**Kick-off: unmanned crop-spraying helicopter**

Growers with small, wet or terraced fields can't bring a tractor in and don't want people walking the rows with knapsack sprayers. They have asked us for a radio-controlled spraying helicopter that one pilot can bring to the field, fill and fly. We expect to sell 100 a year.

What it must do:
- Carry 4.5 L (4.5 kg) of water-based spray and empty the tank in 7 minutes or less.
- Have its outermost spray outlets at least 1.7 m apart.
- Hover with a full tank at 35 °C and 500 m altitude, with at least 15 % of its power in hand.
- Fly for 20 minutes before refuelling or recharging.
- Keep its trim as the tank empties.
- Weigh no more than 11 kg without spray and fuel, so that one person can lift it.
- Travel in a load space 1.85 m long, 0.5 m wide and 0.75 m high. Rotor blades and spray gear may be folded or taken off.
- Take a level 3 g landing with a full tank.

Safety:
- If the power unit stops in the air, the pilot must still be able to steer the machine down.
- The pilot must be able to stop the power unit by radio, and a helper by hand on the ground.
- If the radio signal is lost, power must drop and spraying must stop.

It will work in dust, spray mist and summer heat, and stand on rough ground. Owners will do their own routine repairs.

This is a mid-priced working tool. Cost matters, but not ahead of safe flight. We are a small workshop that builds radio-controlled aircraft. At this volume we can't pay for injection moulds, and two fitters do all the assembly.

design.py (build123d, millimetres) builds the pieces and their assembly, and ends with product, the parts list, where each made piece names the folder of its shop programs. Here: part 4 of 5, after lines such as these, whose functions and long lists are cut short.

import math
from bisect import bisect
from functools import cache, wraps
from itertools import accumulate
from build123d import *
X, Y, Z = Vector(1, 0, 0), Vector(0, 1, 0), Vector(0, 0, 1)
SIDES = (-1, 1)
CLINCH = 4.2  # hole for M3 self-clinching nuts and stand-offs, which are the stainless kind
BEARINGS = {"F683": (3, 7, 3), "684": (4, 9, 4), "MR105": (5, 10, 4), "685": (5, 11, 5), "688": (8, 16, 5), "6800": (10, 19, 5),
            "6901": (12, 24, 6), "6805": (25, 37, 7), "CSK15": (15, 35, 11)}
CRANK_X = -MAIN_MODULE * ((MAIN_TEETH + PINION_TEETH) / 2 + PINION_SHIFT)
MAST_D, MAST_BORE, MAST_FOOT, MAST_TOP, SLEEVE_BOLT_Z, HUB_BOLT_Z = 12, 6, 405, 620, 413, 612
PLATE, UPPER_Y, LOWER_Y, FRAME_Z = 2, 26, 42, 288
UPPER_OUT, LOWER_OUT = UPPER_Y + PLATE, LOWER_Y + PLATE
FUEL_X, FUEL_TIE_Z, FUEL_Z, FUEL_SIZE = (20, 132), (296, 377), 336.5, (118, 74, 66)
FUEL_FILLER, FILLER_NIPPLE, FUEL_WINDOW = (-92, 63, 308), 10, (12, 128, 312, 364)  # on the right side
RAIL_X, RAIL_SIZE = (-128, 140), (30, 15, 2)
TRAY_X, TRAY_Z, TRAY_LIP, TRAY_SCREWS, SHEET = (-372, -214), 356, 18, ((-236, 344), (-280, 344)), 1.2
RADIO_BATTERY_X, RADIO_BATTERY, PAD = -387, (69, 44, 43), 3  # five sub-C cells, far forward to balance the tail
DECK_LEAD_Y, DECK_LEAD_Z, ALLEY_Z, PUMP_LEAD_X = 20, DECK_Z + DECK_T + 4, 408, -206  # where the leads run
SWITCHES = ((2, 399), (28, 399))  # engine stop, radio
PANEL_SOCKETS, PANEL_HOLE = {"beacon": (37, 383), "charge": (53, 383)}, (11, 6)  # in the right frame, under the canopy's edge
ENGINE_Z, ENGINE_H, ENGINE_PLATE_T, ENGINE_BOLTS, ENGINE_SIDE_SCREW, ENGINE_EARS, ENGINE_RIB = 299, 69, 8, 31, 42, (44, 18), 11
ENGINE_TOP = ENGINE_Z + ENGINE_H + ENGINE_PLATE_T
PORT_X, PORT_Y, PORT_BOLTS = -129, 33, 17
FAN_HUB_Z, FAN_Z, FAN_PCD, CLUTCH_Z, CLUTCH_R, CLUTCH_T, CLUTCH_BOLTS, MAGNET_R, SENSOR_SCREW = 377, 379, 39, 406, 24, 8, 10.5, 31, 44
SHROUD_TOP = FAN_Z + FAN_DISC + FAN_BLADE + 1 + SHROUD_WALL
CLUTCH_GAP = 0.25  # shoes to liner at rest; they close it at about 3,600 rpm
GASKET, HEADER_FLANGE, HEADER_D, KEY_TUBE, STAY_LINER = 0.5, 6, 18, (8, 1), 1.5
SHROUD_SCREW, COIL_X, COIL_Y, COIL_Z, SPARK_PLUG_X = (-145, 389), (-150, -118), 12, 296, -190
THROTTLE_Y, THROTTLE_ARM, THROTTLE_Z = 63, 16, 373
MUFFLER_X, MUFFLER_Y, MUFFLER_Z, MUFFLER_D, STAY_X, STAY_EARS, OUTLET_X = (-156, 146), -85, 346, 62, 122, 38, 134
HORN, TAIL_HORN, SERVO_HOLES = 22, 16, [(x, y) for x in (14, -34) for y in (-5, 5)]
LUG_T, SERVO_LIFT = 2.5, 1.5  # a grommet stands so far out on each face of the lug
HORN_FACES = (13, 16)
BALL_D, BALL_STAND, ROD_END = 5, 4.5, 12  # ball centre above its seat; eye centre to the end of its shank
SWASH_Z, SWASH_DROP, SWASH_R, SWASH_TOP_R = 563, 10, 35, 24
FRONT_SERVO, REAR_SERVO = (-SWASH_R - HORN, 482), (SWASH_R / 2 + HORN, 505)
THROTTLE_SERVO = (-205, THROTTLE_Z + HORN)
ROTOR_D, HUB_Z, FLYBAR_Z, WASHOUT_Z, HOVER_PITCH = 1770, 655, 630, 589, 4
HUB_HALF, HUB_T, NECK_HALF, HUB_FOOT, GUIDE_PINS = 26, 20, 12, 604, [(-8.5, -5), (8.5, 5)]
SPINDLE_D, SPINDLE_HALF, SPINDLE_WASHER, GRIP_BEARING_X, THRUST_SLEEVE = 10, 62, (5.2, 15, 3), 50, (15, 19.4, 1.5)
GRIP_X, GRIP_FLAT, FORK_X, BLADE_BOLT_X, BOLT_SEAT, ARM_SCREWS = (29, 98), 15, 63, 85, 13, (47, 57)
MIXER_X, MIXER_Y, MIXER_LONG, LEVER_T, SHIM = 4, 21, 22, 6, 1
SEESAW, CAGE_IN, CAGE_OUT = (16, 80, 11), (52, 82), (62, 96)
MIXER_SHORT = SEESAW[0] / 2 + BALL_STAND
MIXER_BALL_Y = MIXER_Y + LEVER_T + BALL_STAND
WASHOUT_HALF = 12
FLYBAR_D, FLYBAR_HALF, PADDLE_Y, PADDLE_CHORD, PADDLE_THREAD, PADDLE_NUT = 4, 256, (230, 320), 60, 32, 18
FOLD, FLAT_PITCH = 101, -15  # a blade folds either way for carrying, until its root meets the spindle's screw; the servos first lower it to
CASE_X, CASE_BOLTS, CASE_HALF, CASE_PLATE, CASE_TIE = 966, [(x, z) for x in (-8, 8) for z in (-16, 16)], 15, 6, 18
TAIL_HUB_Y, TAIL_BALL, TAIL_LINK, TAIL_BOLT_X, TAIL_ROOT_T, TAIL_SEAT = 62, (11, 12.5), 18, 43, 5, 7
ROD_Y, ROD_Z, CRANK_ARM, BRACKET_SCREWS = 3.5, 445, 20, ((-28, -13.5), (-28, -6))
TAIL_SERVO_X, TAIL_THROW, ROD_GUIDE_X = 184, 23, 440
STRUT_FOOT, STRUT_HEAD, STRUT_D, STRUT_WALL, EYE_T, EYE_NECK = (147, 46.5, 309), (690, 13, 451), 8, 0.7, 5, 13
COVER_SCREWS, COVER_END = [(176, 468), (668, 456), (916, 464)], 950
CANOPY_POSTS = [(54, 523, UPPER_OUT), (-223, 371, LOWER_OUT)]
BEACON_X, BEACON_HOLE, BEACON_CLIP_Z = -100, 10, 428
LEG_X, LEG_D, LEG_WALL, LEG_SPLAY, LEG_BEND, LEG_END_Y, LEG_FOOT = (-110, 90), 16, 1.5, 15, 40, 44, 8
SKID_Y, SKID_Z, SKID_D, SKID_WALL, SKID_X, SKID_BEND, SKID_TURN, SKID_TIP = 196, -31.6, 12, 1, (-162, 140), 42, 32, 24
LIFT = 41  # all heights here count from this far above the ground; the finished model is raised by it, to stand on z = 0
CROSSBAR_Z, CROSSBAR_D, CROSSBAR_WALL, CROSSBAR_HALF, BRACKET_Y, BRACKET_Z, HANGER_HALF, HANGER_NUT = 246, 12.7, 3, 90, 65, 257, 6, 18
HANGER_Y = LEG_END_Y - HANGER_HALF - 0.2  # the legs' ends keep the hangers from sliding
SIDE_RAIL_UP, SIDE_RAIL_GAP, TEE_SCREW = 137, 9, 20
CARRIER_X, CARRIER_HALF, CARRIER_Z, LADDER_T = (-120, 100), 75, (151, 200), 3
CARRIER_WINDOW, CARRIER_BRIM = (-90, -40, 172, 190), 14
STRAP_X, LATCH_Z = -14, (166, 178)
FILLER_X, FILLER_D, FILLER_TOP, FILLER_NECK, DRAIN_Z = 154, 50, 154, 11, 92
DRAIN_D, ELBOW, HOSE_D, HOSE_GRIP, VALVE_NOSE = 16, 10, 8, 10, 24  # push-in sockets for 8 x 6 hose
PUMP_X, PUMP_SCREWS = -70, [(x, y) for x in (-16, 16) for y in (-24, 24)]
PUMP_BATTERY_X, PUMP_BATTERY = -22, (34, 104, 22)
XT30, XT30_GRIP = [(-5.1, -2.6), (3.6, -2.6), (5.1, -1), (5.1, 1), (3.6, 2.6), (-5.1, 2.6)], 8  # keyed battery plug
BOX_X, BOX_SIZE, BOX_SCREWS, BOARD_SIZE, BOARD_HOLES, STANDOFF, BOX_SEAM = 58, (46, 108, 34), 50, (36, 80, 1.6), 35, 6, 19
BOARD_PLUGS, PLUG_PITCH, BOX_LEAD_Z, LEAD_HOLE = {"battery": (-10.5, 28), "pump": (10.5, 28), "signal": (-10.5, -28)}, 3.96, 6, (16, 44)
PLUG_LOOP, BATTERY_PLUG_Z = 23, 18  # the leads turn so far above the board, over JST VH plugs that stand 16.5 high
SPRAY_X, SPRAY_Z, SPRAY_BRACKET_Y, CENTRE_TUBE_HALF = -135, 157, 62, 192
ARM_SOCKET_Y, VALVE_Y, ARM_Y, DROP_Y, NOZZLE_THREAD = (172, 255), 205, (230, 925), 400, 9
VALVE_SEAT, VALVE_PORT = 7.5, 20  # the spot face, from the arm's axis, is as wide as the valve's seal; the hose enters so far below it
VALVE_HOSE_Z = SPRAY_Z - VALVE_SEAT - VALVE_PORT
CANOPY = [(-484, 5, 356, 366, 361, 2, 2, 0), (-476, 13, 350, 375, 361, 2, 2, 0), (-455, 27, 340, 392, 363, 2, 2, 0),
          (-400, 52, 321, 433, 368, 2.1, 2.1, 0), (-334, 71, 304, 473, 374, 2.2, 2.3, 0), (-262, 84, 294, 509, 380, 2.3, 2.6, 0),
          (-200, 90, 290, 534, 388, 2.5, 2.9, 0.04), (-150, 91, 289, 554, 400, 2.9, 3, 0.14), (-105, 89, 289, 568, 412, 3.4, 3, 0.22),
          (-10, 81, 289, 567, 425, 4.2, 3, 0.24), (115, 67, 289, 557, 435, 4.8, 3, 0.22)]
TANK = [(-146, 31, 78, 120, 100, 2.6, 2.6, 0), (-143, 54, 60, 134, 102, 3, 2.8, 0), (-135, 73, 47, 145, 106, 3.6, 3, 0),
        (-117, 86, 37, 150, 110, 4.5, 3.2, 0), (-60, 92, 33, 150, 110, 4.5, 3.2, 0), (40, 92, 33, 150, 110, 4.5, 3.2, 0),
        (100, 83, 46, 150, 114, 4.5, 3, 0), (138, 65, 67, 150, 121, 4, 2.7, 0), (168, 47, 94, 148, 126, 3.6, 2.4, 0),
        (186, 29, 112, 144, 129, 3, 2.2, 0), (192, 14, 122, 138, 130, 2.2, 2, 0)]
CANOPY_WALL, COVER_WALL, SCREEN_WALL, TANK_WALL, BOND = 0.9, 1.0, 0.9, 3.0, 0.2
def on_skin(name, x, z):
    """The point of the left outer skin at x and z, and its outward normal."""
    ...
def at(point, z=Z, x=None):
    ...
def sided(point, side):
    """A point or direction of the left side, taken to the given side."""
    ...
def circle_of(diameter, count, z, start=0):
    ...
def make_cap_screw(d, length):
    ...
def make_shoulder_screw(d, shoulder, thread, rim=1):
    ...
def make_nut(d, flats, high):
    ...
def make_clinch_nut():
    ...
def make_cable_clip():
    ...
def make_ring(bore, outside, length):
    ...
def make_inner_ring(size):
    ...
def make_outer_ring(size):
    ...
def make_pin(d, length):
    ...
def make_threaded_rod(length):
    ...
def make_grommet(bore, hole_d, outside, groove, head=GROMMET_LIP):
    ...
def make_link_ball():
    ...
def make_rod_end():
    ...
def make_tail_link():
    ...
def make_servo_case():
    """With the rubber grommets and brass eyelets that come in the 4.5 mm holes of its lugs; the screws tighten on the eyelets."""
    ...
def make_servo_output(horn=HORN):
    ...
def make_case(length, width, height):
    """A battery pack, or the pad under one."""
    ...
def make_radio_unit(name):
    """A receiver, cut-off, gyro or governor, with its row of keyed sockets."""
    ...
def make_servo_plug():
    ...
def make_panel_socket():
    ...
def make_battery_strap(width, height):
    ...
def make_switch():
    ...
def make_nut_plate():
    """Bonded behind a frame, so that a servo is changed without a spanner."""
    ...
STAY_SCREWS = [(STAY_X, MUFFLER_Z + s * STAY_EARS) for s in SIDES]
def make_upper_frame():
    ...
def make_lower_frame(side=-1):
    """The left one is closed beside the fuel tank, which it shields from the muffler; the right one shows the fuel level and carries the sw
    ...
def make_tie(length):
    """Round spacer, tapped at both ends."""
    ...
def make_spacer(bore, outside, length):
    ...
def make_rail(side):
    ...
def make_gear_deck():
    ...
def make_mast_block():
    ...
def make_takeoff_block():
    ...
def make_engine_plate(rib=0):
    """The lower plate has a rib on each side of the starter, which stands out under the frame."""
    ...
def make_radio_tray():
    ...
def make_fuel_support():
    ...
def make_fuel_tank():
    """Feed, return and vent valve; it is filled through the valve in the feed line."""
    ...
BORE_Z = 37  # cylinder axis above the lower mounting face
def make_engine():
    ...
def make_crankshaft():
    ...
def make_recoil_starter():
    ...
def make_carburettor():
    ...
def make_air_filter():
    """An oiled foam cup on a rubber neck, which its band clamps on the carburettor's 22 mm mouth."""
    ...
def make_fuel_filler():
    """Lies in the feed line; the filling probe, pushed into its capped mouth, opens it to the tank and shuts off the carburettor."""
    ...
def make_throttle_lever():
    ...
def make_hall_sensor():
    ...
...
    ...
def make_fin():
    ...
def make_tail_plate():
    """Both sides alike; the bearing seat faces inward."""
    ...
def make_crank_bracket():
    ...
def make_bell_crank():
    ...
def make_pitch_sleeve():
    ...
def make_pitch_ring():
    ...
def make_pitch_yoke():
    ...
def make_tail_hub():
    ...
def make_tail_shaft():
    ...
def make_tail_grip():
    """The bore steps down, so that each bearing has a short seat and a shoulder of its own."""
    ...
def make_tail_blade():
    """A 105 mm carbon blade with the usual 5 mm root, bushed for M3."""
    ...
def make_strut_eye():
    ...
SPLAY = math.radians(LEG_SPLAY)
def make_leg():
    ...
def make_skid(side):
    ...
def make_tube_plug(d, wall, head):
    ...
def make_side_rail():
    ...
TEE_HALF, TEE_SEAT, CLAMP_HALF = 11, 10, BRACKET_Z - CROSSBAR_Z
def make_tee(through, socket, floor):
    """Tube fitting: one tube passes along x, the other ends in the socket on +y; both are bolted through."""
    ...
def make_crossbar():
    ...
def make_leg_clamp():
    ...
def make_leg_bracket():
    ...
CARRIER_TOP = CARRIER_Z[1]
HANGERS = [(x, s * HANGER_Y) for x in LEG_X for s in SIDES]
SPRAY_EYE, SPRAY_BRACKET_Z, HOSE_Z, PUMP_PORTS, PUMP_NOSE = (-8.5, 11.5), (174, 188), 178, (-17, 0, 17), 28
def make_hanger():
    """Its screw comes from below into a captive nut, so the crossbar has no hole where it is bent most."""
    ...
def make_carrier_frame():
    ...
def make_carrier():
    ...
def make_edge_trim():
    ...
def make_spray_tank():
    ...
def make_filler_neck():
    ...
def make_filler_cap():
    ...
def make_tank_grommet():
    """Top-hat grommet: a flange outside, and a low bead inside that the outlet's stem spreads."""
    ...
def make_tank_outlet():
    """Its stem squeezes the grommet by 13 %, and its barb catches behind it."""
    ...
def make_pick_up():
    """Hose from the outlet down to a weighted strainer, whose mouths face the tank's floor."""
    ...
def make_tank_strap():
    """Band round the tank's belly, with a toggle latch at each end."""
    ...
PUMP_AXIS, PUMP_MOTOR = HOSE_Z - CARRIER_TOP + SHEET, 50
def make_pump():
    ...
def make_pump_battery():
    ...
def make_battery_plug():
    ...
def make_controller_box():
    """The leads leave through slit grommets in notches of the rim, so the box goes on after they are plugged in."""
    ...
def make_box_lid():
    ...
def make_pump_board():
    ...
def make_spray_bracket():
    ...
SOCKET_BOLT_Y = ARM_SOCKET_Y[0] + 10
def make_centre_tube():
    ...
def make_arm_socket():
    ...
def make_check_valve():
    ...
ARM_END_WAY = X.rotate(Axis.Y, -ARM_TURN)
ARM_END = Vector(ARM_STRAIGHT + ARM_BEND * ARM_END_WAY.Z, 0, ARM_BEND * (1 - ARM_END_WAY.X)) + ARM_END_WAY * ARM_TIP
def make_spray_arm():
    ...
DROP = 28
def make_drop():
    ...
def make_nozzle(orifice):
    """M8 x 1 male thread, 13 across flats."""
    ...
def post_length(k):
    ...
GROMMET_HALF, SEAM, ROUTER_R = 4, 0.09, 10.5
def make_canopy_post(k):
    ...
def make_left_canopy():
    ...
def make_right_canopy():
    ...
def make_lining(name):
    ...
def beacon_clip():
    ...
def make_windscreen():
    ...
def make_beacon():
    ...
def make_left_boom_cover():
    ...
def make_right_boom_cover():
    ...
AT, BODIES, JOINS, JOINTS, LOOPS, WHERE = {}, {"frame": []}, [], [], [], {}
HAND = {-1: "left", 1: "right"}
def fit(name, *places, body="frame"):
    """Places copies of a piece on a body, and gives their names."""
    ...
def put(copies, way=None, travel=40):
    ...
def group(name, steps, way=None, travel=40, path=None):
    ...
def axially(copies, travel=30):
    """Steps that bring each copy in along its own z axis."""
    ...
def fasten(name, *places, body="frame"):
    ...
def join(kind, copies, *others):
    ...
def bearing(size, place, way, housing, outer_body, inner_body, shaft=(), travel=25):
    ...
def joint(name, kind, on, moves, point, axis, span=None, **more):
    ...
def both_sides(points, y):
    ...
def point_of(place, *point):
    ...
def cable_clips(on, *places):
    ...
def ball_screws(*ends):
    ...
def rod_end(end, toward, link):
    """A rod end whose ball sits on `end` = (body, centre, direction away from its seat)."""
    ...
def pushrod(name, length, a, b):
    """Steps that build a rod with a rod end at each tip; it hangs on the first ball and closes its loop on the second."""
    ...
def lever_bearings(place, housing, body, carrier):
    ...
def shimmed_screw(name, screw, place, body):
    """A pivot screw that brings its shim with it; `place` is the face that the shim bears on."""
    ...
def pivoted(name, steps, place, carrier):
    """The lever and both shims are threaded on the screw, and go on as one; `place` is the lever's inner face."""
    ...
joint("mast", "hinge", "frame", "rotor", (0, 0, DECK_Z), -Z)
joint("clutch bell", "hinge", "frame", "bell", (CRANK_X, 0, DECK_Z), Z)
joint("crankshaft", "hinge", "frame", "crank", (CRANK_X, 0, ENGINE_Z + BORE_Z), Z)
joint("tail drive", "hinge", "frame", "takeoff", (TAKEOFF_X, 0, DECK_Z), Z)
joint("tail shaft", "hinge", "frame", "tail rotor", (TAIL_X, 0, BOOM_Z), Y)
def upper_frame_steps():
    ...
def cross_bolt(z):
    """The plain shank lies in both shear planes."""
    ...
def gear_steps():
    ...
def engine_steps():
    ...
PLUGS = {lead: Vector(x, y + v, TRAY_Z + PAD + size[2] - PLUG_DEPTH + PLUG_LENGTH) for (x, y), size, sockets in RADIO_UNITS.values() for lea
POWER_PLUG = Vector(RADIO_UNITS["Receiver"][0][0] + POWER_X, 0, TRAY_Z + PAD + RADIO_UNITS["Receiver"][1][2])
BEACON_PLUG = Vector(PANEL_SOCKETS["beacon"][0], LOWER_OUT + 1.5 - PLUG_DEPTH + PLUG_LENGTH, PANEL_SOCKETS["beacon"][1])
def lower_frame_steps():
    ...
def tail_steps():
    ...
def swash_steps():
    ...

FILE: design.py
def head_steps():
    hub = fit("Head hub", Pos(0, 0, HUB_Z), body="rotor")
    joint("washout", "slide", "rotor", "washout base", (0, 0, WASHOUT_Z), Z)
    joint("flybar teeter", "hinge", "rotor", "seesaw", (0, 0, FLYBAR_Z), X, [-15, 15], holds_by="load")
    joint("paddle pitch", "hinge", "seesaw", "flybar", (0, 0, FLYBAR_Z), Y)
    washout, links, seesaw = put(fit("Washout base", Pos(0, 0, WASHOUT_Z), body="washout base")), [], fit("Seesaw", Pos(0, 0, FLYBAR_Z), body="seesaw")
    head = put(hub) + put(join("press", fit("Pin 2x30", *[at((x, y, HUB_FOOT + 6.5), -Z) for x, y in GUIDE_PINS], body="rotor"), hub), -Z)
    head += put(fit("Spindle", at((0, 0, HUB_Z), X), body="rotor"), X, 90)
    head += group("seesaw", put(seesaw) + [step for s in SIDES for step in bearing("684", at((0, s * (SEESAW[1] / 2 - 4), FLYBAR_Z), s * Y), s * Y, seesaw, "seesaw", "flybar")], Y, 60)
    for k, s in ((1, 1), (2, -1)):
        half, out = Rot(0, 0, 180 * (k - 1)), s * X
        spindle, place = half * at((0, 0, HUB_Z), X), half * Pos(0, 0, HUB_Z) * Rot(-HOVER_PITCH, 0, 0)
        grip_body, mixer_body, arm_body, radius_body = f"grip {k}", f"mixer {k}", f"washout arm {k}", f"radius link {k}"
        pivot = half * at((SEESAW[0] / 2, 0, FLYBAR_Z), X)
        head += put(fit("Pivot shim", pivot, body="seesaw"), out) + bearing("F683", pivot * Pos(0, 0, SHIM), out, hub, "rotor", "seesaw")
        head += shimmed_screw(f"seesaw {k}", "Button screw M3x10", pivot * Pos(0, 0, SHIM + 3), "seesaw")
        head += put(fit("Damper", spindle * Pos(0, 0, HUB_HALF - 8), body="rotor"), out, 50) + put(fit("Grip spacer", spindle * Pos(0, 0, HUB_HALF), body="rotor"), out, 50)
        joint(f"blade pitch {k}", "hinge", "rotor", grip_body, (s * 44, 0, HUB_Z), -out)
        grip = fit("Main grip", place, body=grip_body)
        inside = put(grip) + bearing("6800", spindle * Pos(0, 0, GRIP_X[0]), -out, grip, grip_body, "rotor")
        inside += bearing("6800", spindle * Pos(0, 0, GRIP_BEARING_X), out, grip, grip_body, "rotor", travel=60)
        thrust = spindle * Pos(0, 0, GRIP_BEARING_X + BEARINGS["6800"][2] + THRUST_SLEEVE[2])
        inside += put(fit("Thrust sleeve", thrust * Pos(0, 0, -THRUST_SLEEVE[2]), body=grip_body), out, 60)
        inside += put(fit("Thrust race", thrust, body=grip_body) + fit("Thrust washer", thrust * Pos(0, 0, 4), body="rotor"), out, 60)
        arm_place = place * at((0, -GRIP_FLAT, 0), -Y, X)
        inside += axially(fit("Pitch arm", arm_place, body=grip_body)) + fasten("Button screw M3x10", *[arm_place * Pos(x, 0, 5) for x in ARM_SCREWS], body=grip_body)
        head += group(grip_body, inside, out, 70) + put(fit("Spindle washer", spindle * Pos(0, 0, SPINDLE_HALF), body="rotor"), out, 60)
        head += axially(fit("Cap screw M5x12", spindle * Pos(0, 0, SPINDLE_HALF + SPINDLE_WASHER[2]), body="rotor"), 60)
        lever_place = place * at((MIXER_X, -MIXER_Y, 0), -Y, X)
        face = Plane(lever_place).z_dir
        joint(mixer_body, "hinge", grip_body, mixer_body, lever_place.position, face)
        mixer = fit("Mixing lever", lever_place, body=mixer_body)
        head += pivoted(mixer_body, put(mixer) + lever_bearings(lever_place, mixer, mixer_body, grip_body), lever_place, grip_body)
        ends = ("seesaw", point_of(half, -MIXER_SHORT, -MIXER_BALL_Y, FLYBAR_Z), -out), (mixer_body, point_of(place, -MIXER_SHORT, -MIXER_BALL_Y, 0), face)
        head += group(f"seesaw link {k}", pushrod(f"seesaw link {k}", 16, *ends), face - out) + ball_screws(*ends)
        ends = ("turning ring", Vector(0, -s * SWASH_TOP_R, SWASH_Z), -s * Y), (mixer_body, point_of(place, MIXER_LONG, -MIXER_BALL_Y, 0), face)
        links += group(f"pitch link {k}", pushrod(f"pitch link {k}", 85, *ends), path=[face * 3, (ends[1][1] - ends[0][1]) * 1.3]) + ball_screws(*ends)
        arm_place = half * at((0, WASHOUT_HALF + SHIM, WASHOUT_Z), Y, X)
        knee = half * at((SWASH_TOP_R, 0, WASHOUT_Z), Y, -X)
        joint(arm_body, "hinge", "washout base", arm_body, arm_place.position, s * Y)
        joint(radius_body, "hinge", arm_body, radius_body, knee.position, s * Y)
        ball = ("turning ring", Vector(s * SWASH_TOP_R, 0, SWASH_Z), out)
        LOOPS.append({"between": [radius_body, ball[0]], "at": tuple(ball[1]), "type": "ball"})
        radius = put(fit("Radius link", knee, body=radius_body)) + put(fit("Rod M2.5x14", Pos(knee.position - Z * 6.7), body=radius_body), -Z) + put(rod_end(ball, knee.position, radius_body), -Z)
        arm = fit("Washout arm", arm_place, body=arm_body)
        built = put(arm) + lever_bearings(arm_place, arm, arm_body, "washout base") + group(radius_body, radius, -s * Y)
        built += axially(fit("Shoulder screw M3", arm_place * at((SWASH_TOP_R, 0, 0), -Z), body=arm_body))
        washout += pivoted(arm_body, built, arm_place, "washout base")
        reach = CAGE_OUT[0] / 2 + BALL_STAND
        ends = (arm_body, point_of(arm_place, -reach, 0, LEVER_T / 2), -out), ("flybar", Vector(-s * reach, 0, FLYBAR_Z), -out)
        links += ball_screws(ball) + group(f"flybar link {k}", pushrod(f"flybar link {k}", 30, *ends), -out, 70) + ball_screws(*ends)
    head += put(fit("Flybar cage", Pos(0, 0, FLYBAR_Z), body="flybar"), -Z, 70) + put(fit("Flybar shim", *[at((0, s * SEESAW[1] / 2, FLYBAR_Z), s * Y) for s in SIDES], body="flybar"), -Z)
    head += put(fit("Flybar", at((0, -FLYBAR_HALF, FLYBAR_Z), Y), body="flybar"), Y, 300)
    head += fasten("Set screw M3x4", *[Pos(0, s * CAGE_SCREW_Y, FLYBAR_Z + FLYBAR_D / 2 + 4) for s in SIDES], body="flybar")
    for s in SIDES:
        root = at((0, s * PADDLE_Y[0], FLYBAR_Z), Z, s * Y)
        head += put(fit("Nut M4", root * at((0, 0, 0), -X, Z), body="flybar"), s * Y)
        head += group(f"{HAND[s]} paddle", put(fit("Paddle", root, body="flybar")) + put(fit("Lock nut M4", root * at((PADDLE_NUT, 0, 0), X, Z), body="flybar"), Z, 12), s * Y)
    head += put(fit("Head button", Pos(0, 0, HUB_Z + 11), body="rotor"), Z) + fasten("Button screw M3x8", Pos(0, 0, HUB_Z + 14), body="rotor")
    return group("washout", washout, Z, 80) + group("rotor head", head, Z, 60) + cross_bolt(HUB_BOLT_Z) + links


def sprayer_steps():
    carrier, under = fit("Carrier", Pos(0, 0, CARRIER_TOP)), CARRIER_TOP - SHEET
    steps = put(carrier) + put(join("press", fit("Standoff", *[Pos(BOX_X, s * BOARD_HOLES, under) for s in SIDES]), carrier), -Z)
    steps += axially(join("press", fit("Clinch nut", *[at((STRAP_X, s * (CARRIER_HALF - SHEET), z), -s * Y) for s in SIDES for z in LATCH_Z]), carrier), 10)
    steps += axially(fit("Lead grommet", Pos(*LEAD_HOLE, CARRIER_TOP - SHEET / 2)) + fit("Hose grommet", *[at((CARRIER_X[0] + SHEET / 2, y, HOSE_Z), -X) for y in PUMP_PORTS]))
    steps += put(fit("Pump", Pos(PUMP_X, 0, under)), -Z, 60) + fasten("Button screw M3x6", *[Pos(PUMP_X + x, y, CARRIER_TOP) for x, y in PUMP_SCREWS])
    steps += put(fit("Pump board", Pos(BOX_X, 0, under + STANDOFF)), Z) + fasten("Button screw M3x6", *[Pos(BOX_X, s * BOARD_HOLES, under + STANDOFF + BOARD_SIZE[2]) for s in SIDES])
    glands = fit("Box grommet", *[at((BOX_X + u, math.copysign(BOX_SIZE[1] / 2 - 1, v), CARRIER_TOP + BOX_LEAD_Z), Y * v) for u, v in BOARD_PLUGS.values()])
    steps += group("controller box", put(fit("Controller box", Pos(BOX_X, 0, CARRIER_TOP))) + put(glands, -Z, 15), Z)
    steps += fasten("Tapping screw 2.9x9.5", *[at((BOX_X, s * BOX_SCREWS, under), -Z) for s in SIDES])
    steps += put(fit("Box lid", Pos(BOX_X, 0, CARRIER_TOP + BOX_SEAM)), Z) + fasten("Tapping screw 2.9x22", *[Pos(BOX_X, s * BOX_SCREWS, CARRIER_TOP + BOX_SIZE[2]) for s in SIDES])
    battery = fit("Pump battery", Pos(PUMP_BATTERY_X, 0, CARRIER_TOP + PAD))
    steps += put(join("glue", fit("Pump battery pad", Pos(PUMP_BATTERY_X, 0, CARRIER_TOP)), carrier, battery), Z) + put(battery, Z)
    steps += put(join("press", fit("Battery plug", Pos(PUMP_BATTERY_X, PUMP_BATTERY[1] / 2, CARRIER_TOP + BATTERY_PLUG_Z)), battery), Y)
    steps += [{"put": join("tie", fit("Pump battery strap", Pos(PUMP_BATTERY_X, 0, under)), battery), "in_place": "wound"}]
    front = [(s * SPRAY_BRACKET_Y, z) for s in SIDES for z in SPRAY_BRACKET_Z]
    steps += put(fit("Spray bracket", *[Pos(SPRAY_X, s * SPRAY_BRACKET_Y, SPRAY_Z) for s in SIDES]), -X)
    steps += fasten("Button screw M3x10", *[at((CARRIER_X[0] - 4, y, z), -X) for y, z in front]) + fasten("Lock nut M3", *[at((CARRIER_X[0] + SHEET, y, z), X) for y, z in front])
    edges = Pos(CARRIER_X[0] + SHEET / 2, 0, CARRIER_Z[0]), at((CARRIER_X[1] + CARRIER_BRIM, 0, CARRIER_Z[0] + SHEET / 2), -X, Z)
    trims = join("clamp", fit("Edge trim", *edges), carrier)
    return steps + put(trims[:1], -Z) + put(trims[1:], X)


def spray_boom_steps():
    steps = put(fit("Centre tube", at((SPRAY_X, 0, SPRAY_Z), Z, Y)), Y, 400)
    for name, z, way in zip(("Button screw M3x25", "Lock nut M3"), SPRAY_EYE, (-Z, Z)):
        steps += fasten(name, *[at((SPRAY_X, s * SPRAY_BRACKET_Y, SPRAY_Z + z), way) for s in SIDES])
    for side in SIDES:
        out, place = side * Y, at((SPRAY_X, side * ARM_Y[0], SPRAY_Z), -Z, side * Y)
        arm, drop = fit("Spray arm", place), place * Pos(DROP_Y - ARM_Y[0], 0, 0)
        built = put(arm) + put(join("glue", fit("Drop", drop), arm), -out, 190) + put(join("glue", fit("Arm socket", at((SPRAY_X, 0, SPRAY_Z), out, -Z)), arm), -out)
        built += axially(fit("Nozzle", place * at(ARM_END, ARM_END_WAY))) + axially(fit("Blanking cap", drop * Pos(0, 0, DROP)))
        steps += group(f"{HAND[side]} spray arm", built, out)
        steps += fasten("Cap screw M3x25", Pos(SPRAY_X, side * SOCKET_BOLT_Y, SPRAY_Z + 10)) + fasten("Lock nut M3", at((SPRAY_X, side * SOCKET_BOLT_Y, SPRAY_Z - 10), -Z))
        steps += axially(fit("Check valve", at((SPRAY_X, side * VALVE_Y, SPRAY_Z - VALVE_SEAT), -Z, -out)))
    return steps


def landing_gear_steps():
    steps = put(fit("Crossbar", *[at((x, 0, CROSSBAR_Z), Y, Z) for x in LEG_X]))
    for side in SIDES:
        steps += put(fit("Hanger", *[Pos(x, side * HANGER_Y, CROSSBAR_Z) for x in LEG_X]), side * Y, 80)
    steps += put(fit("Lock nut M3", *[Pos(x, y, CROSSBAR_Z - HANGER_NUT) for x, y in HANGERS]), X, 15)
    for side in SIDES:
        up, inward = Vector(0, -side * math.sin(SPLAY), math.cos(SPLAY)), Vector(0, -side * math.cos(SPLAY), -math.sin(SPLAY))
        feet = [at((x, side * SKID_Y, SKID_Z), inward, up.cross(inward)) for x in LEG_X]
        knees = [foot * Pos(0, SIDE_RAIL_UP, 0) * Rot(0, 0, 90 * s * side) for foot, s in zip(feet, SIDES)]
        built = put(fit("Side rail", at(knees[0].position + X * SIDE_RAIL_GAP, inward, X)))
        for knee, s in zip(knees, SIDES):
            built += put(fit("Rail tee", knee), s * X)
        built += put(fit("Leg", *[at((x, side * LEG_END_Y, CROSSBAR_Z), -Z, side * Y) for x in LEG_X]), up, 170) + put(fit("Skid tee", *feet), -up)
        place = at((SKID_X[1], side * SKID_Y, SKID_Z), Z, -X)
        skid, tip = fit(f"{HAND[side].title()} skid", place), X.rotate(Axis.Y, -SKID_TURN)
        end = Vector(SKID_X[1] - SKID_X[0] + SKID_BEND * tip.Z, 0, SKID_BEND * (1 - tip.X)) + tip * SKID_TIP
        built += put(skid, -X, 290) + axially(join("press", fit("Skid plug", place * at((0, 0, 0), -X), place * at(end, tip)), skid))
        for name, s in zip(("Button screw M3x25", "Lock nut M3"), SIDES):
            built += fasten(name, *[tee * at((0, y, s * TEE_SEAT), s * Z, X) for tee in feet + knees for y in (0, TEE_SCREW)])
        built += put(fit("Leg clamp", *[Pos(x, side * BRACKET_Y, CROSSBAR_Z) for x in LEG_X]), -side * Y)
        steps += group(f"{HAND[side]} skid", built, side * Y, 60)
    corners = [(x, s * BRACKET_Y) for x in LEG_X for s in SIDES]
    steps += put(fit("Leg bracket", *[Pos(x, y, BRACKET_Z) for x, y in corners]), Z) + fasten("Cap screw M4x30", *[at((x, y, CROSSBAR_Z - CLAMP_HALF), -Z) for x, y in corners])
    steps += put(fit("Carrier frame", Pos(0, 0, CARRIER_TOP)), -Z) + group("carrier", sprayer_steps(), -Z)
    steps += fasten("Cap screw M3x35", *[at((x, y, CARRIER_TOP - SHEET), -Z) for x, y in HANGERS])
    return group("landing gear", steps, -Z) + fasten("Button screw M4x10", *[Pos(x, y, FRAME_Z + RAIL_SIZE[2]) for x, y in corners])


def tank_steps():
    tank = fit("Spray tank", Pos(0, 0, 0))
    drain = at((TANK[0][0], 0, DRAIN_Z), -X, Z)
    grommet, outlet = fit("Tank grommet", drain * Pos(0, 0, -TANK_WALL / 2)), fit("Tank outlet", drain)
    built = put(tank) + axially(grommet) + axially(join("press", outlet, grommet), 40)
    # The pick-up is pushed on the outlet first, and fed through the grommet ahead of it
    built += [{"put": join("press", fit("Pick-up", Pos(TANK[0][0] + 10, 0, DRAIN_Z)), outlet), "in_place": "threaded"}]
    built += put(join("weld", fit("Filler neck", Pos(FILLER_X, 0, FILLER_TOP)), tank), Z) + put(fit("Filler cap", Pos(FILLER_X, 0, FILLER_TOP + FILLER_NECK)), Z)
    return group("spray tank", built, path=[-Z * 15, X * 380]) + [{"put": join("clamp", fit("Tank strap", Pos(STRAP_X, 0, 0)), tank), "in_place": "opened"}] + fasten(
        "Button screw M3x6", *both_sides([(STRAP_X, z) for z in LATCH_Z], CARRIER_HALF + 2))


def exhaust_steps():
    carb, axis, r = Vector(PORT_X, PORT_Y, MUFFLER_Z), Vector(0, MUFFLER_Y, MUFFLER_Z), MUFFLER_D / 2
    joint("throttle", "hinge", "frame", "throttle lever", (PORT_X, THROTTLE_Y, MUFFLER_Z), Z)
    steps = put(fit("Carburettor", Pos(carb)) + fit("Throttle lever", Pos(PORT_X, THROTTLE_Y, MUFFLER_Z), body="throttle lever"), Y)
    steps += fasten("Cap screw M5x50", *[at(carb + (s * PORT_BOLTS, 42, 0), Y) for s in SIDES])
    steps += axially(join("clamp", fit("Air filter", at(carb + Y * 58, Y)), ["Carburettor-1"]))
    ends = (("throttle servo horn", Vector(THROTTLE_SERVO[0], LOWER_OUT + SERVO_LIFT + HORN_FACES[1] + BALL_STAND, THROTTLE_Z), Y),
            ("throttle lever", Vector(PORT_X, THROTTLE_Y + THROTTLE_ARM, THROTTLE_Z), Z))
    steps += group("throttle link", pushrod("throttle link", 65, *ends), Y + Z) + ball_screws(*ends)
    port = at((PORT_X, -PORT_Y - GASKET, MUFFLER_Z), -Y, X)
    steps += axially(fit("Exhaust gasket", port * Pos(0, 0, -GASKET)))
    tube = fit("Muffler tube", Pos(axis))  # TIG welded; the baffle through two plug holes
    built = put(tube) + put(join("weld", fit("Baffle", at(axis, X)), tube), X, 160) + put(join("weld", fit("Header", port), tube), Y)
    liner = join("clamp", fit("Stay liner", at(axis + X * (STAY_X - 4), X)), tube)
    built += put(join("clamp", fit("Muffler stay", at(axis + X * STAY_X, X, Y)), liner), X)
    # The key reaches the header's screws through two tubes across the can, which flush plugs then close
    mouths = [axis + (PORT_X + s * PORT_BOLTS, -r - 0.5, 0) for s in SIDES]
    key_tubes = join("weld", fit("Key tube", *[at(mouth, Z, Y) for mouth in mouths]), tube)
    built += put(key_tubes, -Y, 70)
    built += axially(join("weld", fit("Muffler outlet", at(axis + OUTLET_WAY * r + X * OUTLET_X, OUTLET_WAY)), tube))
    built += axially(join("weld", fit("Muffler cap", *[at(axis + X * x, s * X) for x, s in zip(MUFFLER_X, SIDES)]), tube))
    built += [{"put": liner, "in_place": "wound"}]
    for s in SIDES:
        built += put(fit("Cap screw M5x16", port * Pos(s * PORT_BOLTS, 0, HEADER_FLANGE)), s * X, 15)
    steps += group("muffler", built, -Y) + fasten("Button screw M3x10", *[at((x, -LOWER_OUT - 4, z), -Y) for x, z in STAY_SCREWS])
    for key_tube, mouth in zip(key_tubes, mouths):
        steps += axially(join("press", fit("Key tube plug", at(mouth, -Y)), [key_tube]), 12)
    return steps + fasten("Button screw M3x12", Pos(axis + (STAY_X, -r - STAY_LINER - 7, 5)))


def skin_steps():
    origin, steps = Pos(0, 0, 0), []
    for side, name in zip(SIDES, ("Left boom cover", "Right boom cover")):
        seats = [on_skin("cover", *screw) for screw in COVER_SCREWS]
        steps += put(fit(name, origin), side * Y, 140) + fasten("Tapping screw 2.9x9.5", *[at(sided(q + n * SKIN_GAP, side), sided(n, side)) for q, n in seats])
    left, right = fit("Left canopy", origin), fit("Right canopy", origin)
    shell, screws = put(left) + put(join("glue", right, left), Y) + put(join("glue", fit("Windscreen", origin), left, right), Z - X * 0.4, 160), []
    for name, way, on in (("Keel tape", Z, left + right), ("Crown tape", -Z, left + right), ("Heat foil", Y, left)):
        shell += [{"put": join("glue", fit(name, origin), on), "path": [tuple(way * 50), (600, 0, 0)]}]
    shell += cable_clips(right, beacon_clip())
    lamp = fit("Beacon", Pos(BEACON_X, 0, CANOPY[8][3] + PAD - 0.5))
    shell += put(join("glue", fit("Beacon pad", Pos(BEACON_X, 0, CANOPY[8][3] - 0.5)), left, right, lamp), Z) + put(lamp, Z)
    for k, (x, z, frame) in enumerate(CANOPY_POSTS):
        shell += axially(fit("Canopy grommet", *both_sides([(x, z)], -frame - post_length(k) - GROMMET_HALF)), 12)
        screws += axially(fit("Canopy screw", *both_sides([(x, z)], frame + post_length(k))))
    # The beacon's lead stays with the canopy, and is plugged in from outside
    return steps + group("canopy", shell, -X, 520) + screws + axially(join("press", fit("Servo plug", at(BEACON_PLUG, Y, X)), ["Panel socket-1"]), 12)


def swash(front, left, right):
    """Servo angles that raise the three points of the swashplate."""
    return {"front servo": front, "left servo": -left, "right servo": right}


def blade_steps():
    steps = []
    for k in (1, 2):
        place = Rot(0, 0, 180 * (k - 1)) * Pos(BLADE_BOLT_X, 0, HUB_Z) * Rot(-HOVER_PITCH, 0, 0)
        plane, blade = Plane(place), fit("Main blade", place, body=f"blade {k}")
        joint(f"blade lag {k}", "hinge", f"grip {k}", f"blade {k}", plane.origin, plane.z_dir, [-FOLD, FOLD], holds_by=[f"Main grip-{k}", *blade], after=swash(*[FLAT_PITCH] * 3))
        steps += put(blade, plane.x_dir, 50)
        steps += fasten("Blade bolt M5x35", place * Pos(0, 0, BOLT_SEAT), body=f"grip {k}") + fasten("Lock nut M5", place * at((0, 0, -BOLT_SEAT), -Z), body=f"grip {k}")
        root, body = WHERE[f"Tail grip-{k}"] * at((TAIL_BOLT_X, 0, 0), -Y, X), f"tail grip {k}"  # a tail blade can also swing on its bolt, under friction
        steps += put(fit("Tail blade", root, body=body), Plane(root).x_dir, 20)
        steps += fasten("Blade bolt M3x20", root * at((0, 0, -TAIL_SEAT), -Z), body=body) + fasten("Lock nut M3", root * Pos(0, 0, TAIL_SEAT), body=body)
    return steps


# ---------------------------------------------------------------- cables and hoses
def cable(d, finish, *corners):
    """A run through the corners, each rounded to a little over three diameters."""
    points = [Vector(corner) for corner in corners]
    ways = [(b - a).normalized() for a, b in zip(points, points[1:])]
    through = [(points[0], ways[0])]
    for corner, before, after in zip(points[1:], ways, ways[1:]):
        back = 3.4 * d * math.tan(math.radians(before.get_angle(after)) / 2)
        through += [(corner - before * back, before), (corner + after * back, after)]
    return {"d": d, "finish": finish, "through": [["frame", tuple(point + Z * LIFT), tuple(way)] for point, way in through + [(points[-1], ways[-1])]]}


def square(start, *moves):
    """Corners of a run from `start`; each move gives the coordinates that change."""
    corners = [dict(zip("xyz", start))]
    for move in moves:
        corners.append({**corners[-1], **move})
    return [tuple(corner.values()) for corner in corners]

def radio_leads():
    """Flat three-core servo lead, 1.4 thick; 1.5 mm2 silicone wire from the battery."""
    def lead(start, *moves):
        return cable(1.4, "#8a3a1e plastic", *square(start, *moves))

    def to_panel(name, lane, x, z):
        return lead(PLUGS[name], {"z": alley + 2.4}, {"x": -186 - 2 * lane}, {"y": 34 + 2.5 * lane}, {"x": x}, {"y": 21}, {"z": z}, {"y": terminals})

    over, deck, alley = 426, DECK_LEAD_Z, ALLEY_Z
    stop_x, switch_z = SWITCHES[0]
    terminals, battery_top = LOWER_Y - 12, TRAY_Z + PAD + RADIO_BATTERY[2]
    (u, v), clip = BOARD_PLUGS["signal"], point_of(beacon_clip(), 0, 0, 7)
    return [
        *[cable(2.8, finish, *square((RADIO_BATTERY_X + 25, 2.5 * s, battery_top), {"z": battery_top + 12}, {"x": POWER_PLUG.X}, {"z": POWER_PLUG.Z + XT30_GRIP}))
          for s, finish in zip(SIDES, LEAD_COLOURS)],
        *[to_panel(name, lane, *place) for lane, (name, place) in enumerate({"switch": SWITCHES[1], **PANEL_SOCKETS}.items())],
        *[lead(PLUGS[f"to {name}"], {"z": 392}, {"x": PLUGS[name].X}, {"z": PLUGS[name].Z}) for name in ("gyro", "governor", "cut-off")],
        lead(PLUGS["magneto"], {"z": 386}, {"x": TRAY_X[1] + 6}, {"z": 312}, {"x": -185, "z": COIL_Z + 4}, {"x": COIL_X[0]}),
        lead(PLUGS["throttle servo"], {"z": THROTTLE_SERVO[1]}, {"x": THROTTLE_SERVO[0] - 30}),
        lead(PLUGS["speed sensor"], {"z": alley - 1}, {"x": -22}, {"y": 12, "z": SHROUD_TOP + 2}, {"x": 7}, {"y": 0}, {"z": ENGINE_TOP + 1}, {"x": CRANK_X + SENSOR_SCREW + 4}),
        lead(PLUGS["front servo"], {"z": over}, {"x": -150}, {"x": -110, "y": 20, "z": FRONT_SERVO[1]}, {"x": FRONT_SERVO[0] - 30}),
        *[lead(PLUGS[f"{HAND[s]} servo"], {"z": over}, {"x": -130}, {"x": -90, "y": s * DECK_LEAD_Y, "z": deck}, {"x": 14}, {"y": s * 12, "z": REAR_SERVO[1] - 4}, {"x": REAR_SERVO[0] - 10}) for s in SIDES],
        lead(PLUGS["tail servo"], {"z": over}, {"x": -150}, {"x": -110, "z": deck}, {"x": TAIL_SERVO_X - 22}, {"z": ROD_Z - TAIL_HORN}, {"x": TAIL_SERVO_X - 10}),
        lead((BEACON_X, 0, CANOPY[8][3] + PAD - 0.5), {"z": 556}, {"y": 44, "z": 544}, {"y": 66, "z": 480}, {"y": clip.Y, "z": clip.Z + 12}, {"z": clip.Z - 14},
             {"x": -40, "y": 72, "z": 398}, {"x": 10, "z": 368}, {"x": BEACON_PLUG.X, "z": BEACON_PLUG.Z}, {"y": BEACON_PLUG.Y}),
        lead(PLUGS["pump"], {"z": 398}, {"x": PUMP_LEAD_X}, {"y": -36}, {"z": 320}, {"x": -160, "z": 296}, {"x": -130, "y": -46, "z": 218}, {"x": -90, "y": -64},
             {"x": BOX_X + u, "z": CARRIER_TOP + BOX_LEAD_Z}, {"y": -BOARD_SIZE[1] / 2 - 2.5}, {"z": BOARD_TOP + PLUG_LOOP}, {"y": v}, {"z": BOARD_TOP}),
        *[cable(1.4, finish, *square((COIL_X[1] - 9 + 2 * s, COIL_Y, COIL_Z + 2), {"y": 37.5 - 1.5 * s}, {"x": -108, "z": 313}, {"x": stop_x + 2 * s}, {"z": 384},
                                     {"y": 21}, {"z": switch_z}, {"y": terminals})) for s, finish in zip(SIDES, LEAD_COLOURS)],
        cable(5, "black rubber", *square((COIL_X[0], 0, COIL_Z), {"x": SPARK_PLUG_X}, {"z": ENGINE_Z + BORE_Z - 10})),
    ]


def pump_leads():
    """Red and black 0.5 mm2 silicone wire."""
    out, high, leads = ({"z": BOARD_TOP + PLUG_LOOP}, {"y": BOARD_SIZE[1] / 2 + 2.5}, {"z": CARRIER_TOP + BOX_LEAD_Z}), CARRIER_TOP + BATTERY_PLUG_Z, []
    for s, finish in zip(SIDES, LEAD_COLOURS):
        pads = {name: (BOX_X + u + s * PLUG_PITCH / 2, v, BOARD_TOP) for name, (u, v) in BOARD_PLUGS.items()}
        leads += [cable(1.8, finish, *square(pads["battery"], *out, {"y": 72 + 1.2 * s}, {"x": PUMP_BATTERY_X - 2.5 * s, "z": high}, {"y": PUMP_BATTERY[1] / 2 + XT30_GRIP})),
                  cable(1.8, finish, *square(pads["pump"], *out, {"y": 64 + 1.2 * s}, {"x": LEAD_HOLE[0] - 1.2 * s, "z": high}, {"y": LEAD_HOLE[1]}, {"z": HOSE_Z + 5 * s},
                                             {"x": 0}, {"y": 0}, {"x": PUMP_X + PUMP_MOTOR}))]
    return leads


def hoses():
    """Fuel line 4 x 2.5 and polyurethane spray hose 8 x 6. The fuel lines go on over their nipples, each with a wire clip"""
    stopper, nose = sum(FUEL_X) / 2 - FUEL_SIZE[0] / 2 - 10, PUMP_X - PUMP_NOSE + HOSE_GRIP
    (feed, back, _), (x, y, z) = circle_of(12, 3, 0), FUEL_FILLER
    return [
        cable(4, "#d9c23a plastic", *square((stopper, feed.X, FUEL_Z + feed.Y), {"x": -8}, {"y": 27}, {"x": -38, "y": 53, "z": 324}, {"x": x + 22, "y": y, "z": z}, {"x": x + FILLER_NIPPLE})),
        cable(4, "#d9c23a plastic", *square((x - FILLER_NIPPLE, y, z), {"x": PORT_X + 8}, {"z": MUFFLER_Z - 23})),
        cable(4, "#d9c23a plastic", *square((stopper, back.X, FUEL_Z + back.Y), {"x": -10}, {"y": 26}, {"x": -44, "y": 63, "z": 332}, {"x": -68, "y": y + 9, "z": 298},
                                            {"x": x - 10}, {"x": PORT_X - 8, "y": THROTTLE_Y}, {"z": MUFFLER_Z - 23})),
        cable(HOSE_D, "black plastic", *square((TANK[0][0] - ELBOW, 0, DRAIN_Z + 12), {"z": HOSE_Z}, {"x": nose})),
        *[cable(HOSE_D, "black plastic", *square((nose, s * PUMP_PORTS[-1], HOSE_Z), {"x": SPRAY_X - 21}, {"y": s * 70}, {"x": SPRAY_X, "y": s * 150, "z": VALVE_HOSE_Z},
                                              {"y": s * (VALVE_Y - VALVE_NOSE + HOSE_GRIP)})) for s in SIDES],
    ]


BOARD_TOP, LEAD_COLOURS = CARRIER_TOP - SHEET + STANDOFF + BOARD_SIZE[2], ("red plastic", "black plastic")

if __name__ == "__main__":
    ORDER = (upper_frame_steps() + gear_steps() + engine_steps() + lower_frame_steps() + tail_steps() + swash_steps() + head_steps()
             + landing_gear_steps() + spray_boom_steps() + tank_steps() + exhaust_steps() + skin_steps() + blade_steps())
    for places in AT.values():
        places[:] = [Pos(0, 0, LIFT) * place for place in places]
    for pivot in JOINTS + LOOPS:
        pivot["at"] = tuple(Vector(pivot["at"]) + Z * LIFT)
    assembly = Compound(children=[
        *[place * make_upper_frame() for place in AT["Upper frame"]],  # Upper frame
        *[place * make_lower_frame() for place in AT["Lower frame"]],  # Lower frame
        *[place * make_lower_frame(1) for place in AT["Right lower frame"]],  # Right lower frame
        *[place * make_rail(-1) for place in AT["Left rail"]],  # Left rail
        *[place * make_rail(1) for place in AT["Right rail"]],  # Right rail
        *[place * make_tie(2 * UPPER_Y) for place in AT["Upper tie"]],  # Upper tie
        *[place * make_tie(2 * LOWER_Y) for place in AT["Lower tie"]],  # Lower tie
        *[place * make_tie(2 * CASE_HALF) for place in AT["Tail tie"]],  # Tail tie
        *[place * make_spacer(3.2, 8, LOWER_Y - UPPER_OUT) for place in AT["Frame spacer"]],  # Frame spacer
        *[place * make_gear_deck() for place in AT["Gear deck"]],  # Gear deck
        *[place * make_mast_block() for place in AT["Mast block"]],  # Mast block
        *[place * make_takeoff_block() for place in AT["Takeoff block"]],  # Takeoff block
        *[place * make_engine_plate() for place in AT["Engine plate"]],  # Engine plate
        *[place * make_engine_plate(ENGINE_RIB) for place in AT["Lower engine plate"]],  # Lower engine plate
        *[place * make_radio_tray() for place in AT["Radio tray"]],  # Radio tray
        *[place * make_fuel_support() for place in AT["Fuel tank support"]],  # Fuel tank support
        *[place * make_fuel_tank() for place in AT["Fuel tank"]],  # Fuel tank
        *[place * make_fuel_filler() for place in AT["Fuel filler"]],  # Fuel filler
        *[place * make_engine() for place in AT["Engine"]],  # Engine
        *[place * make_crankshaft() for place in AT["Crankshaft"]],  # Crankshaft
        *[place * make_recoil_starter() for place in AT["Recoil starter"]],  # Recoil starter
        *[place * make_carburettor() for place in AT["Carburettor"]],  # Carburettor
        *[place * make_throttle_lever() for place in AT["Throttle lever"]],  # Throttle lever
        *[place * make_air_filter() for place in AT["Air filter"]],  # Air filter
        *[place * make_hall_sensor() for place in AT["Hall sensor"]],  # Hall sensor
        *[place * make_pin(4, 2) for place in AT["Magnet"]],  # Magnet
        *[place * make_fan_hub() for place in AT["Fan hub"]],  # Fan hub
        *[place * make_fan() for place in AT["Fan"]],  # Fan
        *[place * make_fan_shroud() for place in AT["Fan shroud"]],  # Fan shroud
        *[place * make_clutch() for place in AT["Clutch"]],  # Clutch
        *[place * make_clutch_bell() for place in AT["Clutch bell"]],  # Clutch bell
        *[place * make_ring(2 * (CLUTCH_R + CLUTCH_GAP), 49.9, CLUTCH_T) for place in AT["Clutch liner"]],  # Clutch liner
        *[place * make_header() for place in AT["Header"]],  # Header
        *[place * make_exhaust_gasket() for place in AT["Exhaust gasket"]],  # Exhaust gasket
        *[place * make_muffler_tube() for place in AT["Muffler tube"]],  # Muffler tube
        *[place * make_muffler_cap() for place in AT["Muffler cap"]],  # Muffler cap
        *[place * make_baffle() for place in AT["Baffle"]],  # Baffle
        *[place * make_tube(*KEY_TUBE, MUFFLER_D + 1) for place in AT["Key tube"]],  # Key tube
        *[place * make_tube_plug(*KEY_TUBE, 0.6) for place in AT["Key tube plug"]],  # Key tube plug
        *[place * make_muffler_stub(10, 12, 14) for place in AT["Muffler outlet"]],  # Muffler outlet
        *[place * make_muffler_stay() for place in AT["Muffler stay"]],  # Muffler stay
        *[place * make_ring(MUFFLER_D - 0.2, MUFFLER_D + 2 * STAY_LINER + 0.2, 8) for place in AT["Stay liner"]],  # Stay liner
        *[place * make_pinion() for place in AT["Pinion"]],  # Pinion
        *[place * make_main_gear() for place in AT["Main gear"]],  # Main gear
        *[place * make_tail_gear() for place in AT["Tail gear"]],  # Tail gear
        *[place * make_gear_hub() for place in AT["Gear hub"]],  # Gear hub
        *[place * make_drive_sleeve() for place in AT["Drive sleeve"]],  # Drive sleeve
        *[place * make_mast() for place in AT["Mast"]],  # Mast
        *[place * make_mast_collar() for place in AT["Mast collar"]],  # Mast collar
        *[place * make_tail_pinion() for place in AT["Tail pinion"]],  # Tail pinion
        *[place * make_takeoff_shaft() for place in AT["Takeoff shaft"]],  # Takeoff shaft
        *[place * make_pulley() for place in AT["Pulley"]],  # Pulley
        *[place * make_belt() for place in AT["Belt"]],  # Belt
        *[place * make_spacer(5.1, 6.8, CASE_HALF - 4.5) for place in AT["Long pulley spacer"]],  # Long pulley spacer
        *[place * make_spacer(5.1, 6.8, CASE_HALF - 11) for place in AT["Short pulley spacer"]],  # Short pulley spacer
        *[place * make_servo_case() for place in AT["Swash servo case"]],  # Swash servo case
        *[place * make_servo_output() for place in AT["Swash servo output"]],  # Swash servo output
        *[place * make_servo_case() for place in AT["Tail servo case"]],  # Tail servo case
        *[place * make_servo_output(TAIL_HORN) for place in AT["Tail servo output"]],  # Tail servo output
        *[place * make_servo_case() for place in AT["Throttle servo case"]],  # Throttle servo case
        *[place * make_servo_output() for place in AT["Throttle servo output"]],  # Throttle servo output
        *[place * make_case(*RADIO_BATTERY) for place in AT["Flight battery"]],  # Flight battery
        *[place * make_radio_unit("Receiver") for place in AT["Receiver"]],  # Receiver
        *[place * make_radio_unit("Gyro") for place in AT["Gyro"]],  # Gyro
        *[place * make_radio_unit("Governor") for place in AT["Governor"]],  # Governor
        *[place * make_radio_unit("Ignition cut-off") for place in AT["Ignition cut-off"]],  # Ignition cut-off
        *[place * make_servo_plug() for place in AT["Servo plug"]],  # Servo plug
        *[place * make_panel_socket() for place in AT["Panel socket"]],  # Panel socket
        *[place * make_case(60, 40, PAD) for place in AT["Flight battery pad"]],  # Flight battery pad
        *[place * make_case(30, 50, PAD) for place in AT["Receiver pad"]],  # Receiver pad
        *[place * make_case(28, 28, PAD) for place in AT["Gyro pad"]],  # Gyro pad
        *[place * make_case(30, 100, PAD) for place in AT["Pump battery pad"]],  # Pump battery pad
        *[place * make_ring(11, 18, PAD) for place in AT["Beacon pad"]],  # Beacon pad
        *[place * make_battery_strap(RADIO_BATTERY[1], RADIO_BATTERY[2] + PAD + SHEET) for place in AT["Flight battery strap"]],  # Flight battery strap
        *[place * make_battery_strap(PUMP_BATTERY[0], PUMP_BATTERY[2] + PAD + SHEET) for place in AT["Pump battery strap"]],  # Pump battery strap
        *[place * make_switch() for place in AT["Switch"]],  # Switch
        *[place * make_nut(6, 10, 3) for place in AT["Switch nut"]],  # Switch nut
        *[place * make_nut(4, 7, 3.2) for place in AT["Nut M4"]],  # Nut M4
        *[place * make_clinch_nut() for place in AT["Clinch nut"]],  # Clinch nut
        *[place * make_cable_clip() for place in AT["Cable clip"]],  # Cable clip
        *[place * make_nut_plate() for place in AT["Nut plate"]],  # Nut plate
        *[place * make_swash_ball() for place in AT["Swash ball"]],  # Swash ball
        *[place * make_swash_race() for place in AT["Swash race"]],  # Swash race
        *[place * make_guide_ball() for place in AT["Guide ball"]],  # Guide ball
        *[place * make_guide_pin() for place in AT["Guide pin"]],  # Guide pin
        *[place * make_circlip() for place in AT["Swash circlip"]],  # Swash circlip
        *[place * make_swash_inner() for place in AT["Swash turning ring"]],  # Swash turning ring
        *[place * make_swash_outer() for place in AT["Swash still ring"]],  # Swash still ring
        *[place * make_swash_guide() for place in AT["Swash guide"]],  # Swash guide
        *[place * make_washout_base() for place in AT["Washout base"]],  # Washout base
        *[place * make_washout_arm() for place in AT["Washout arm"]],  # Washout arm
        *[place * make_radius_link() for place in AT["Radius link"]],  # Radius link
        *[place * make_mixing_lever() for place in AT["Mixing lever"]],  # Mixing lever
        *[place * make_head_hub() for place in AT["Head hub"]],  # Head hub
        *[place * make_head_button() for place in AT["Head button"]],  # Head button
        *[place * make_spindle() for place in AT["Spindle"]],  # Spindle
        *[place * make_ring(SPINDLE_D, 16, 8) for place in AT["Damper"]],  # Damper
        *[place * make_grip_spacer() for place in AT["Grip spacer"]],  # Grip spacer
        *[place * make_main_grip() for place in AT["Main grip"]],  # Main grip
        *[place * make_spacer(*THRUST_SLEEVE) for place in AT["Thrust sleeve"]],  # Thrust sleeve
        *[place * make_spacer(*SPINDLE_WASHER) for place in AT["Spindle washer"]],  # Spindle washer
        *[place * make_ring(10.2, 18, 4) for place in AT["Thrust race"]],  # Thrust race
        *[place * make_ring(10, 17.8, 1.5) for place in AT["Thrust washer"]],  # Thrust washer
        *[place * make_ring(5.2, 10, 3) for place in AT["Tail thrust race"]],  # Tail thrust race
        *[place * make_ring(5, 9.8, 1) for place in AT["Tail thrust washer"]],  # Tail thrust washer
        *[place * make_ring(8.1, 9.95, 0.5) for place in AT["Tail thrust ring"]],  # Tail thrust ring
        *[place * make_ring(5.05, 6.5, 0.5) for place in AT["Tail thrust shim"]],  # Tail thrust shim
        *[place * make_ring(3.1, 6.5, SHIM) for place in AT["Tail hub washer"]],  # Tail hub washer
        *[place * make_cap_screw(5, 35) for place in AT["Blade bolt M5x35"]],  # Blade bolt M5x35
        *[place * make_cap_screw(3, 20) for place in AT["Blade bolt M3x20"]],  # Blade bolt M3x20
        *[place * make_cap_screw(4, 28) for place in AT["Mast bolt M4x28"]],  # Mast bolt M4x28
        *[place * make_ring(3.05, 4.3, SHIM) for place in AT["Pivot shim"]],  # Pivot shim
        *[place * make_ring(4.05, 5.6, SHIM) for place in AT["Flybar shim"]],  # Flybar shim
        *[place * make_pitch_arm() for place in AT["Pitch arm"]],  # Pitch arm
        *[place * make_seesaw() for place in AT["Seesaw"]],  # Seesaw
        *[place * make_flybar_cage() for place in AT["Flybar cage"]],  # Flybar cage
        *[place * make_wire(FLYBAR_D, 2 * FLYBAR_HALF) for place in AT["Flybar"]],  # Flybar
        *[place * make_paddle() for place in AT["Paddle"]],  # Paddle
        *[place * make_main_blade() for place in AT["Main blade"]],  # Main blade
        *[place * make_rod_end() for place in AT["Rod end"]],  # Rod end
        *[place * make_link_ball() for place in AT["Rod end ball"]],  # Rod end ball
        *[place * make_threaded_rod(14) for place in AT["Rod M2.5x14"]],  # Rod M2.5x14
        *[place * make_threaded_rod(16) for place in AT["Rod M2.5x16"]],  # Rod M2.5x16
        *[place * make_threaded_rod(30) for place in AT["Rod M2.5x30"]],  # Rod M2.5x30
        *[place * make_threaded_rod(35) for place in AT["Rod M2.5x35"]],  # Rod M2.5x35
        *[place * make_threaded_rod(60) for place in AT["Rod M2.5x60"]],  # Rod M2.5x60
        *[place * make_threaded_rod(65) for place in AT["Rod M2.5x65"]],  # Rod M2.5x65
        *[place * make_threaded_rod(85) for place in AT["Rod M2.5x85"]],  # Rod M2.5x85
        *[place * make_shoulder_screw(3, 16, 5) for place in AT["Shoulder screw M3"]],  # Shoulder screw M3
        *[place * make_shoulder_screw(2, 3.1, 4) for place in AT["Shoulder screw M2"]],  # Shoulder screw M2
        *[place * make_boom() for place in AT["Boom"]],  # Boom
        *[place * make_boom_socket() for place in AT["Boom socket"]],  # Boom socket
        *[place * make_boom_key() for place in AT["Boom key"]],  # Boom key
        *[place * make_tail_clamp() for place in AT["Tail clamp"]],  # Tail clamp
        *[place * make_tail_servo_mount() for place in AT["Tail servo mount"]],  # Tail servo mount
        *[place * make_rod_guide() for place in AT["Rod guide"]],  # Rod guide
        *[place * make_stabiliser() for place in AT["Stabiliser"]],  # Stabiliser
        *[place * make_fin() for place in AT["Fin"]],  # Fin
        *[place * make_tube(STRUT_D, STRUT_WALL, STRUT_LENGTH) for place in AT["Strut"]],  # Strut
        *[place * make_strut_eye() for place in AT["Strut eye"]],  # Strut eye
        *[place * make_wire(2.5, TAIL_ROD_LENGTH) for place in AT["Tail rod"]],  # Tail rod
        *[place * make_tail_plate() for place in AT["Tail plate"]],  # Tail plate
        *[place * make_tail_shaft() for place in AT["Tail shaft"]],  # Tail shaft
        *[place * make_crank_bracket() for place in AT["Crank bracket"]],  # Crank bracket
        *[place * make_bell_crank() for place in AT["Bell crank"]],  # Bell crank
        *[place * make_pitch_sleeve() for place in AT["Pitch sleeve"]],  # Pitch sleeve
        *[place * make_pitch_ring() for place in AT["Pitch ring"]],  # Pitch ring
        *[place * make_spacer(8.1, 10.4, 9) for place in AT["Slider spacer"]],  # Slider spacer
        *[place * make_pitch_yoke() for place in AT["Pitch yoke"]],  # Pitch yoke
        *[place * make_tail_link() for place in AT["Tail link"]],  # Tail link
        *[place * make_link_ball() for place in AT["Tail link ball"]],  # Tail link ball
        *[place * make_tail_hub() for place in AT["Tail hub"]],  # Tail hub
        *[place * make_tail_grip() for place in AT["Tail grip"]],  # Tail grip
        *[place * make_tail_blade() for place in AT["Tail blade"]],  # Tail blade
        *[place * make_leg() for place in AT["Leg"]],  # Leg
        *[place * make_skid(-1) for place in AT["Left skid"]],  # Left skid
        *[place * make_skid(1) for place in AT["Right skid"]],  # Right skid
        *[place * make_tube_plug(SKID_D, SKID_WALL, 3) for place in AT["Skid plug"]],  # Skid plug
        *[place * make_side_rail() for place in AT["Side rail"]],  # Side rail
        *[place * make_tee(SKID_D, LEG_D, LEG_FOOT) for place in AT["Skid tee"]],  # Skid tee
        *[place * make_tee(LEG_D, SKID_D, SIDE_RAIL_GAP) for place in AT["Rail tee"]],  # Rail tee
        *[place * make_crossbar() for place in AT["Crossbar"]],  # Crossbar
        *[place * make_leg_clamp() for place in AT["Leg clamp"]],  # Leg clamp
        *[place * make_leg_bracket() for place in AT["Leg bracket"]],  # Leg bracket
        *[place * make_hanger() for place in AT["Hanger"]],  # Hanger
        *[place * make_carrier_frame() for place in AT["Carrier frame"]],  # Carrier frame
        *[place * make_carrier() for place in AT["Carrier"]],  # Carrier
        *[place * make_edge_trim() for place in AT["Edge trim"]],  # Edge trim
        *[place * make_spray_tank() for place in AT["Spray tank"]],  # Spray tank
        *[place * make_filler_neck() for place in AT["Filler neck"]],  # Filler neck
        *[place * make_filler_cap() for place in AT["Filler cap"]],  # Filler cap
        *[place * make_tank_outlet() for place in AT["Tank outlet"]],  # Tank outlet
        *[place * make_tank_grommet() for place in AT["Tank grommet"]],  # Tank grommet
        *[place * make_pick_up() for place in AT["Pick-up"]],  # Pick-up
        *[place * make_tank_strap() for place in AT["Tank strap"]],  # Tank strap
        *[place * make_pump() for place in AT["Pump"]],  # Pump
        *[place * make_battery_plug() for place in AT["Battery plug"]],  # Battery plug
        *[place * make_pump_battery() for place in AT["Pump battery"]],  # Pump battery
        *[place * make_controller_box() for place in AT["Controller box"]],  # Controller box
        *[place * make_box_lid() for place in AT["Box lid"]],  # Box lid
        *[place * make_pump_board() for place in AT["Pump board"]],  # Pump board
        *[place * make_ring(3, CLINCH, STANDOFF) for place in AT["Standoff"]],  # Standoff
        *[place * make_grommet(6, 9, 12, 2) for place in AT["Box grommet"]],  # Box grommet
        *[place * make_grommet(6, 9, 12, SHEET) for place in AT["Lead grommet"]],  # Lead grommet
        *[place * make_grommet(8.4, 12, 16, SHEET) for place in AT["Hose grommet"]],  # Hose grommet
        *[place * make_spray_bracket() for place in AT["Spray bracket"]],  # Spray bracket
        *[place * make_centre_tube() for place in AT["Centre tube"]],  # Centre tube
        *[place * make_arm_socket() for place in AT["Arm socket"]],  # Arm socket
        *[place * make_spray_arm() for place in AT["Spray arm"]],  # Spray arm
        *[place * make_drop() for place in AT["Drop"]],  # Drop
        *[place * make_check_valve() for place in AT["Check valve"]],  # Check valve
        *[place * make_nozzle(1) for place in AT["Nozzle"]],  # Nozzle
        *[place * make_nozzle(0) for place in AT["Blanking cap"]],  # Blanking cap
        *[place * make_left_canopy() for place in AT["Left canopy"]],  # Left canopy
        *[place * make_right_canopy() for place in AT["Right canopy"]],  # Right canopy
        *[place * make_windscreen() for place in AT["Windscreen"]],  # Windscreen
        *[place * make_lining("Keel tape") for place in AT["Keel tape"]],  # Keel tape
        *[place * make_lining("Crown tape") for place in AT["Crown tape"]],  # Crown tape
        *[place * make_lining("Heat foil") for place in AT["Heat foil"]],  # Heat foil
        *[place * make_left_boom_cover() for place in AT["Left boom cover"]],  # Left boom cover
        *[place * make_right_boom_cover() for place in AT["Right boom cover"]],  # Right boom cover
        *[place * make_canopy_post(0) for place in AT["Rear canopy post"]],  # Rear canopy post
        *[place * make_canopy_post(1) for place in AT["Front canopy post"]],  # Front canopy post
        *[place * make_grommet(4, 7, 11, 2, GROMMET_HALF - 1) for place in AT["Canopy grommet"]],  # Canopy grommet
        *[place * make_shoulder_screw(3, 5.8, 6, 2.5) for place in AT["Canopy screw"]],  # Canopy screw
        *[place * make_beacon() for place in AT["Beacon"]],  # Beacon
        *[place * make_inner_ring("F683") for place in AT["Bearing F683 inner"]],  # Bearing F683 inner
        *[place * make_outer_ring("F683") for place in AT["Bearing F683 outer"]],  # Bearing F683 outer
        *[place * make_inner_ring("684") for place in AT["Bearing 684 inner"]],  # Bearing 684 inner
        *[place * make_outer_ring("684") for place in AT["Bearing 684 outer"]],  # Bearing 684 outer
        *[place * make_inner_ring("MR105") for place in AT["Bearing MR105 inner"]],  # Bearing MR105 inner
        *[place * make_outer_ring("MR105") for place in AT["Bearing MR105 outer"]],  # Bearing MR105 outer
        *[place * make_inner_ring("685") for place in AT["Bearing 685 inner"]],  # Bearing 685 inner
        *[place * make_outer_ring("685") for place in AT["Bearing 685 outer"]],  # Bearing 685 outer
        *[place * make_inner_ring("688") for place in AT["Bearing 688 inner"]],  # Bearing 688 inner
        *[place * make_outer_ring("688") for place in AT["Bearing 688 outer"]],  # Bearing 688 outer
        *[place * make_inner_ring("6800") for place in AT["Bearing 6800 inner"]],  # Bearing 6800 inner
        *[place * make_outer_ring("6800") for place in AT["Bearing 6800 outer"]],  # Bearing 6800 outer
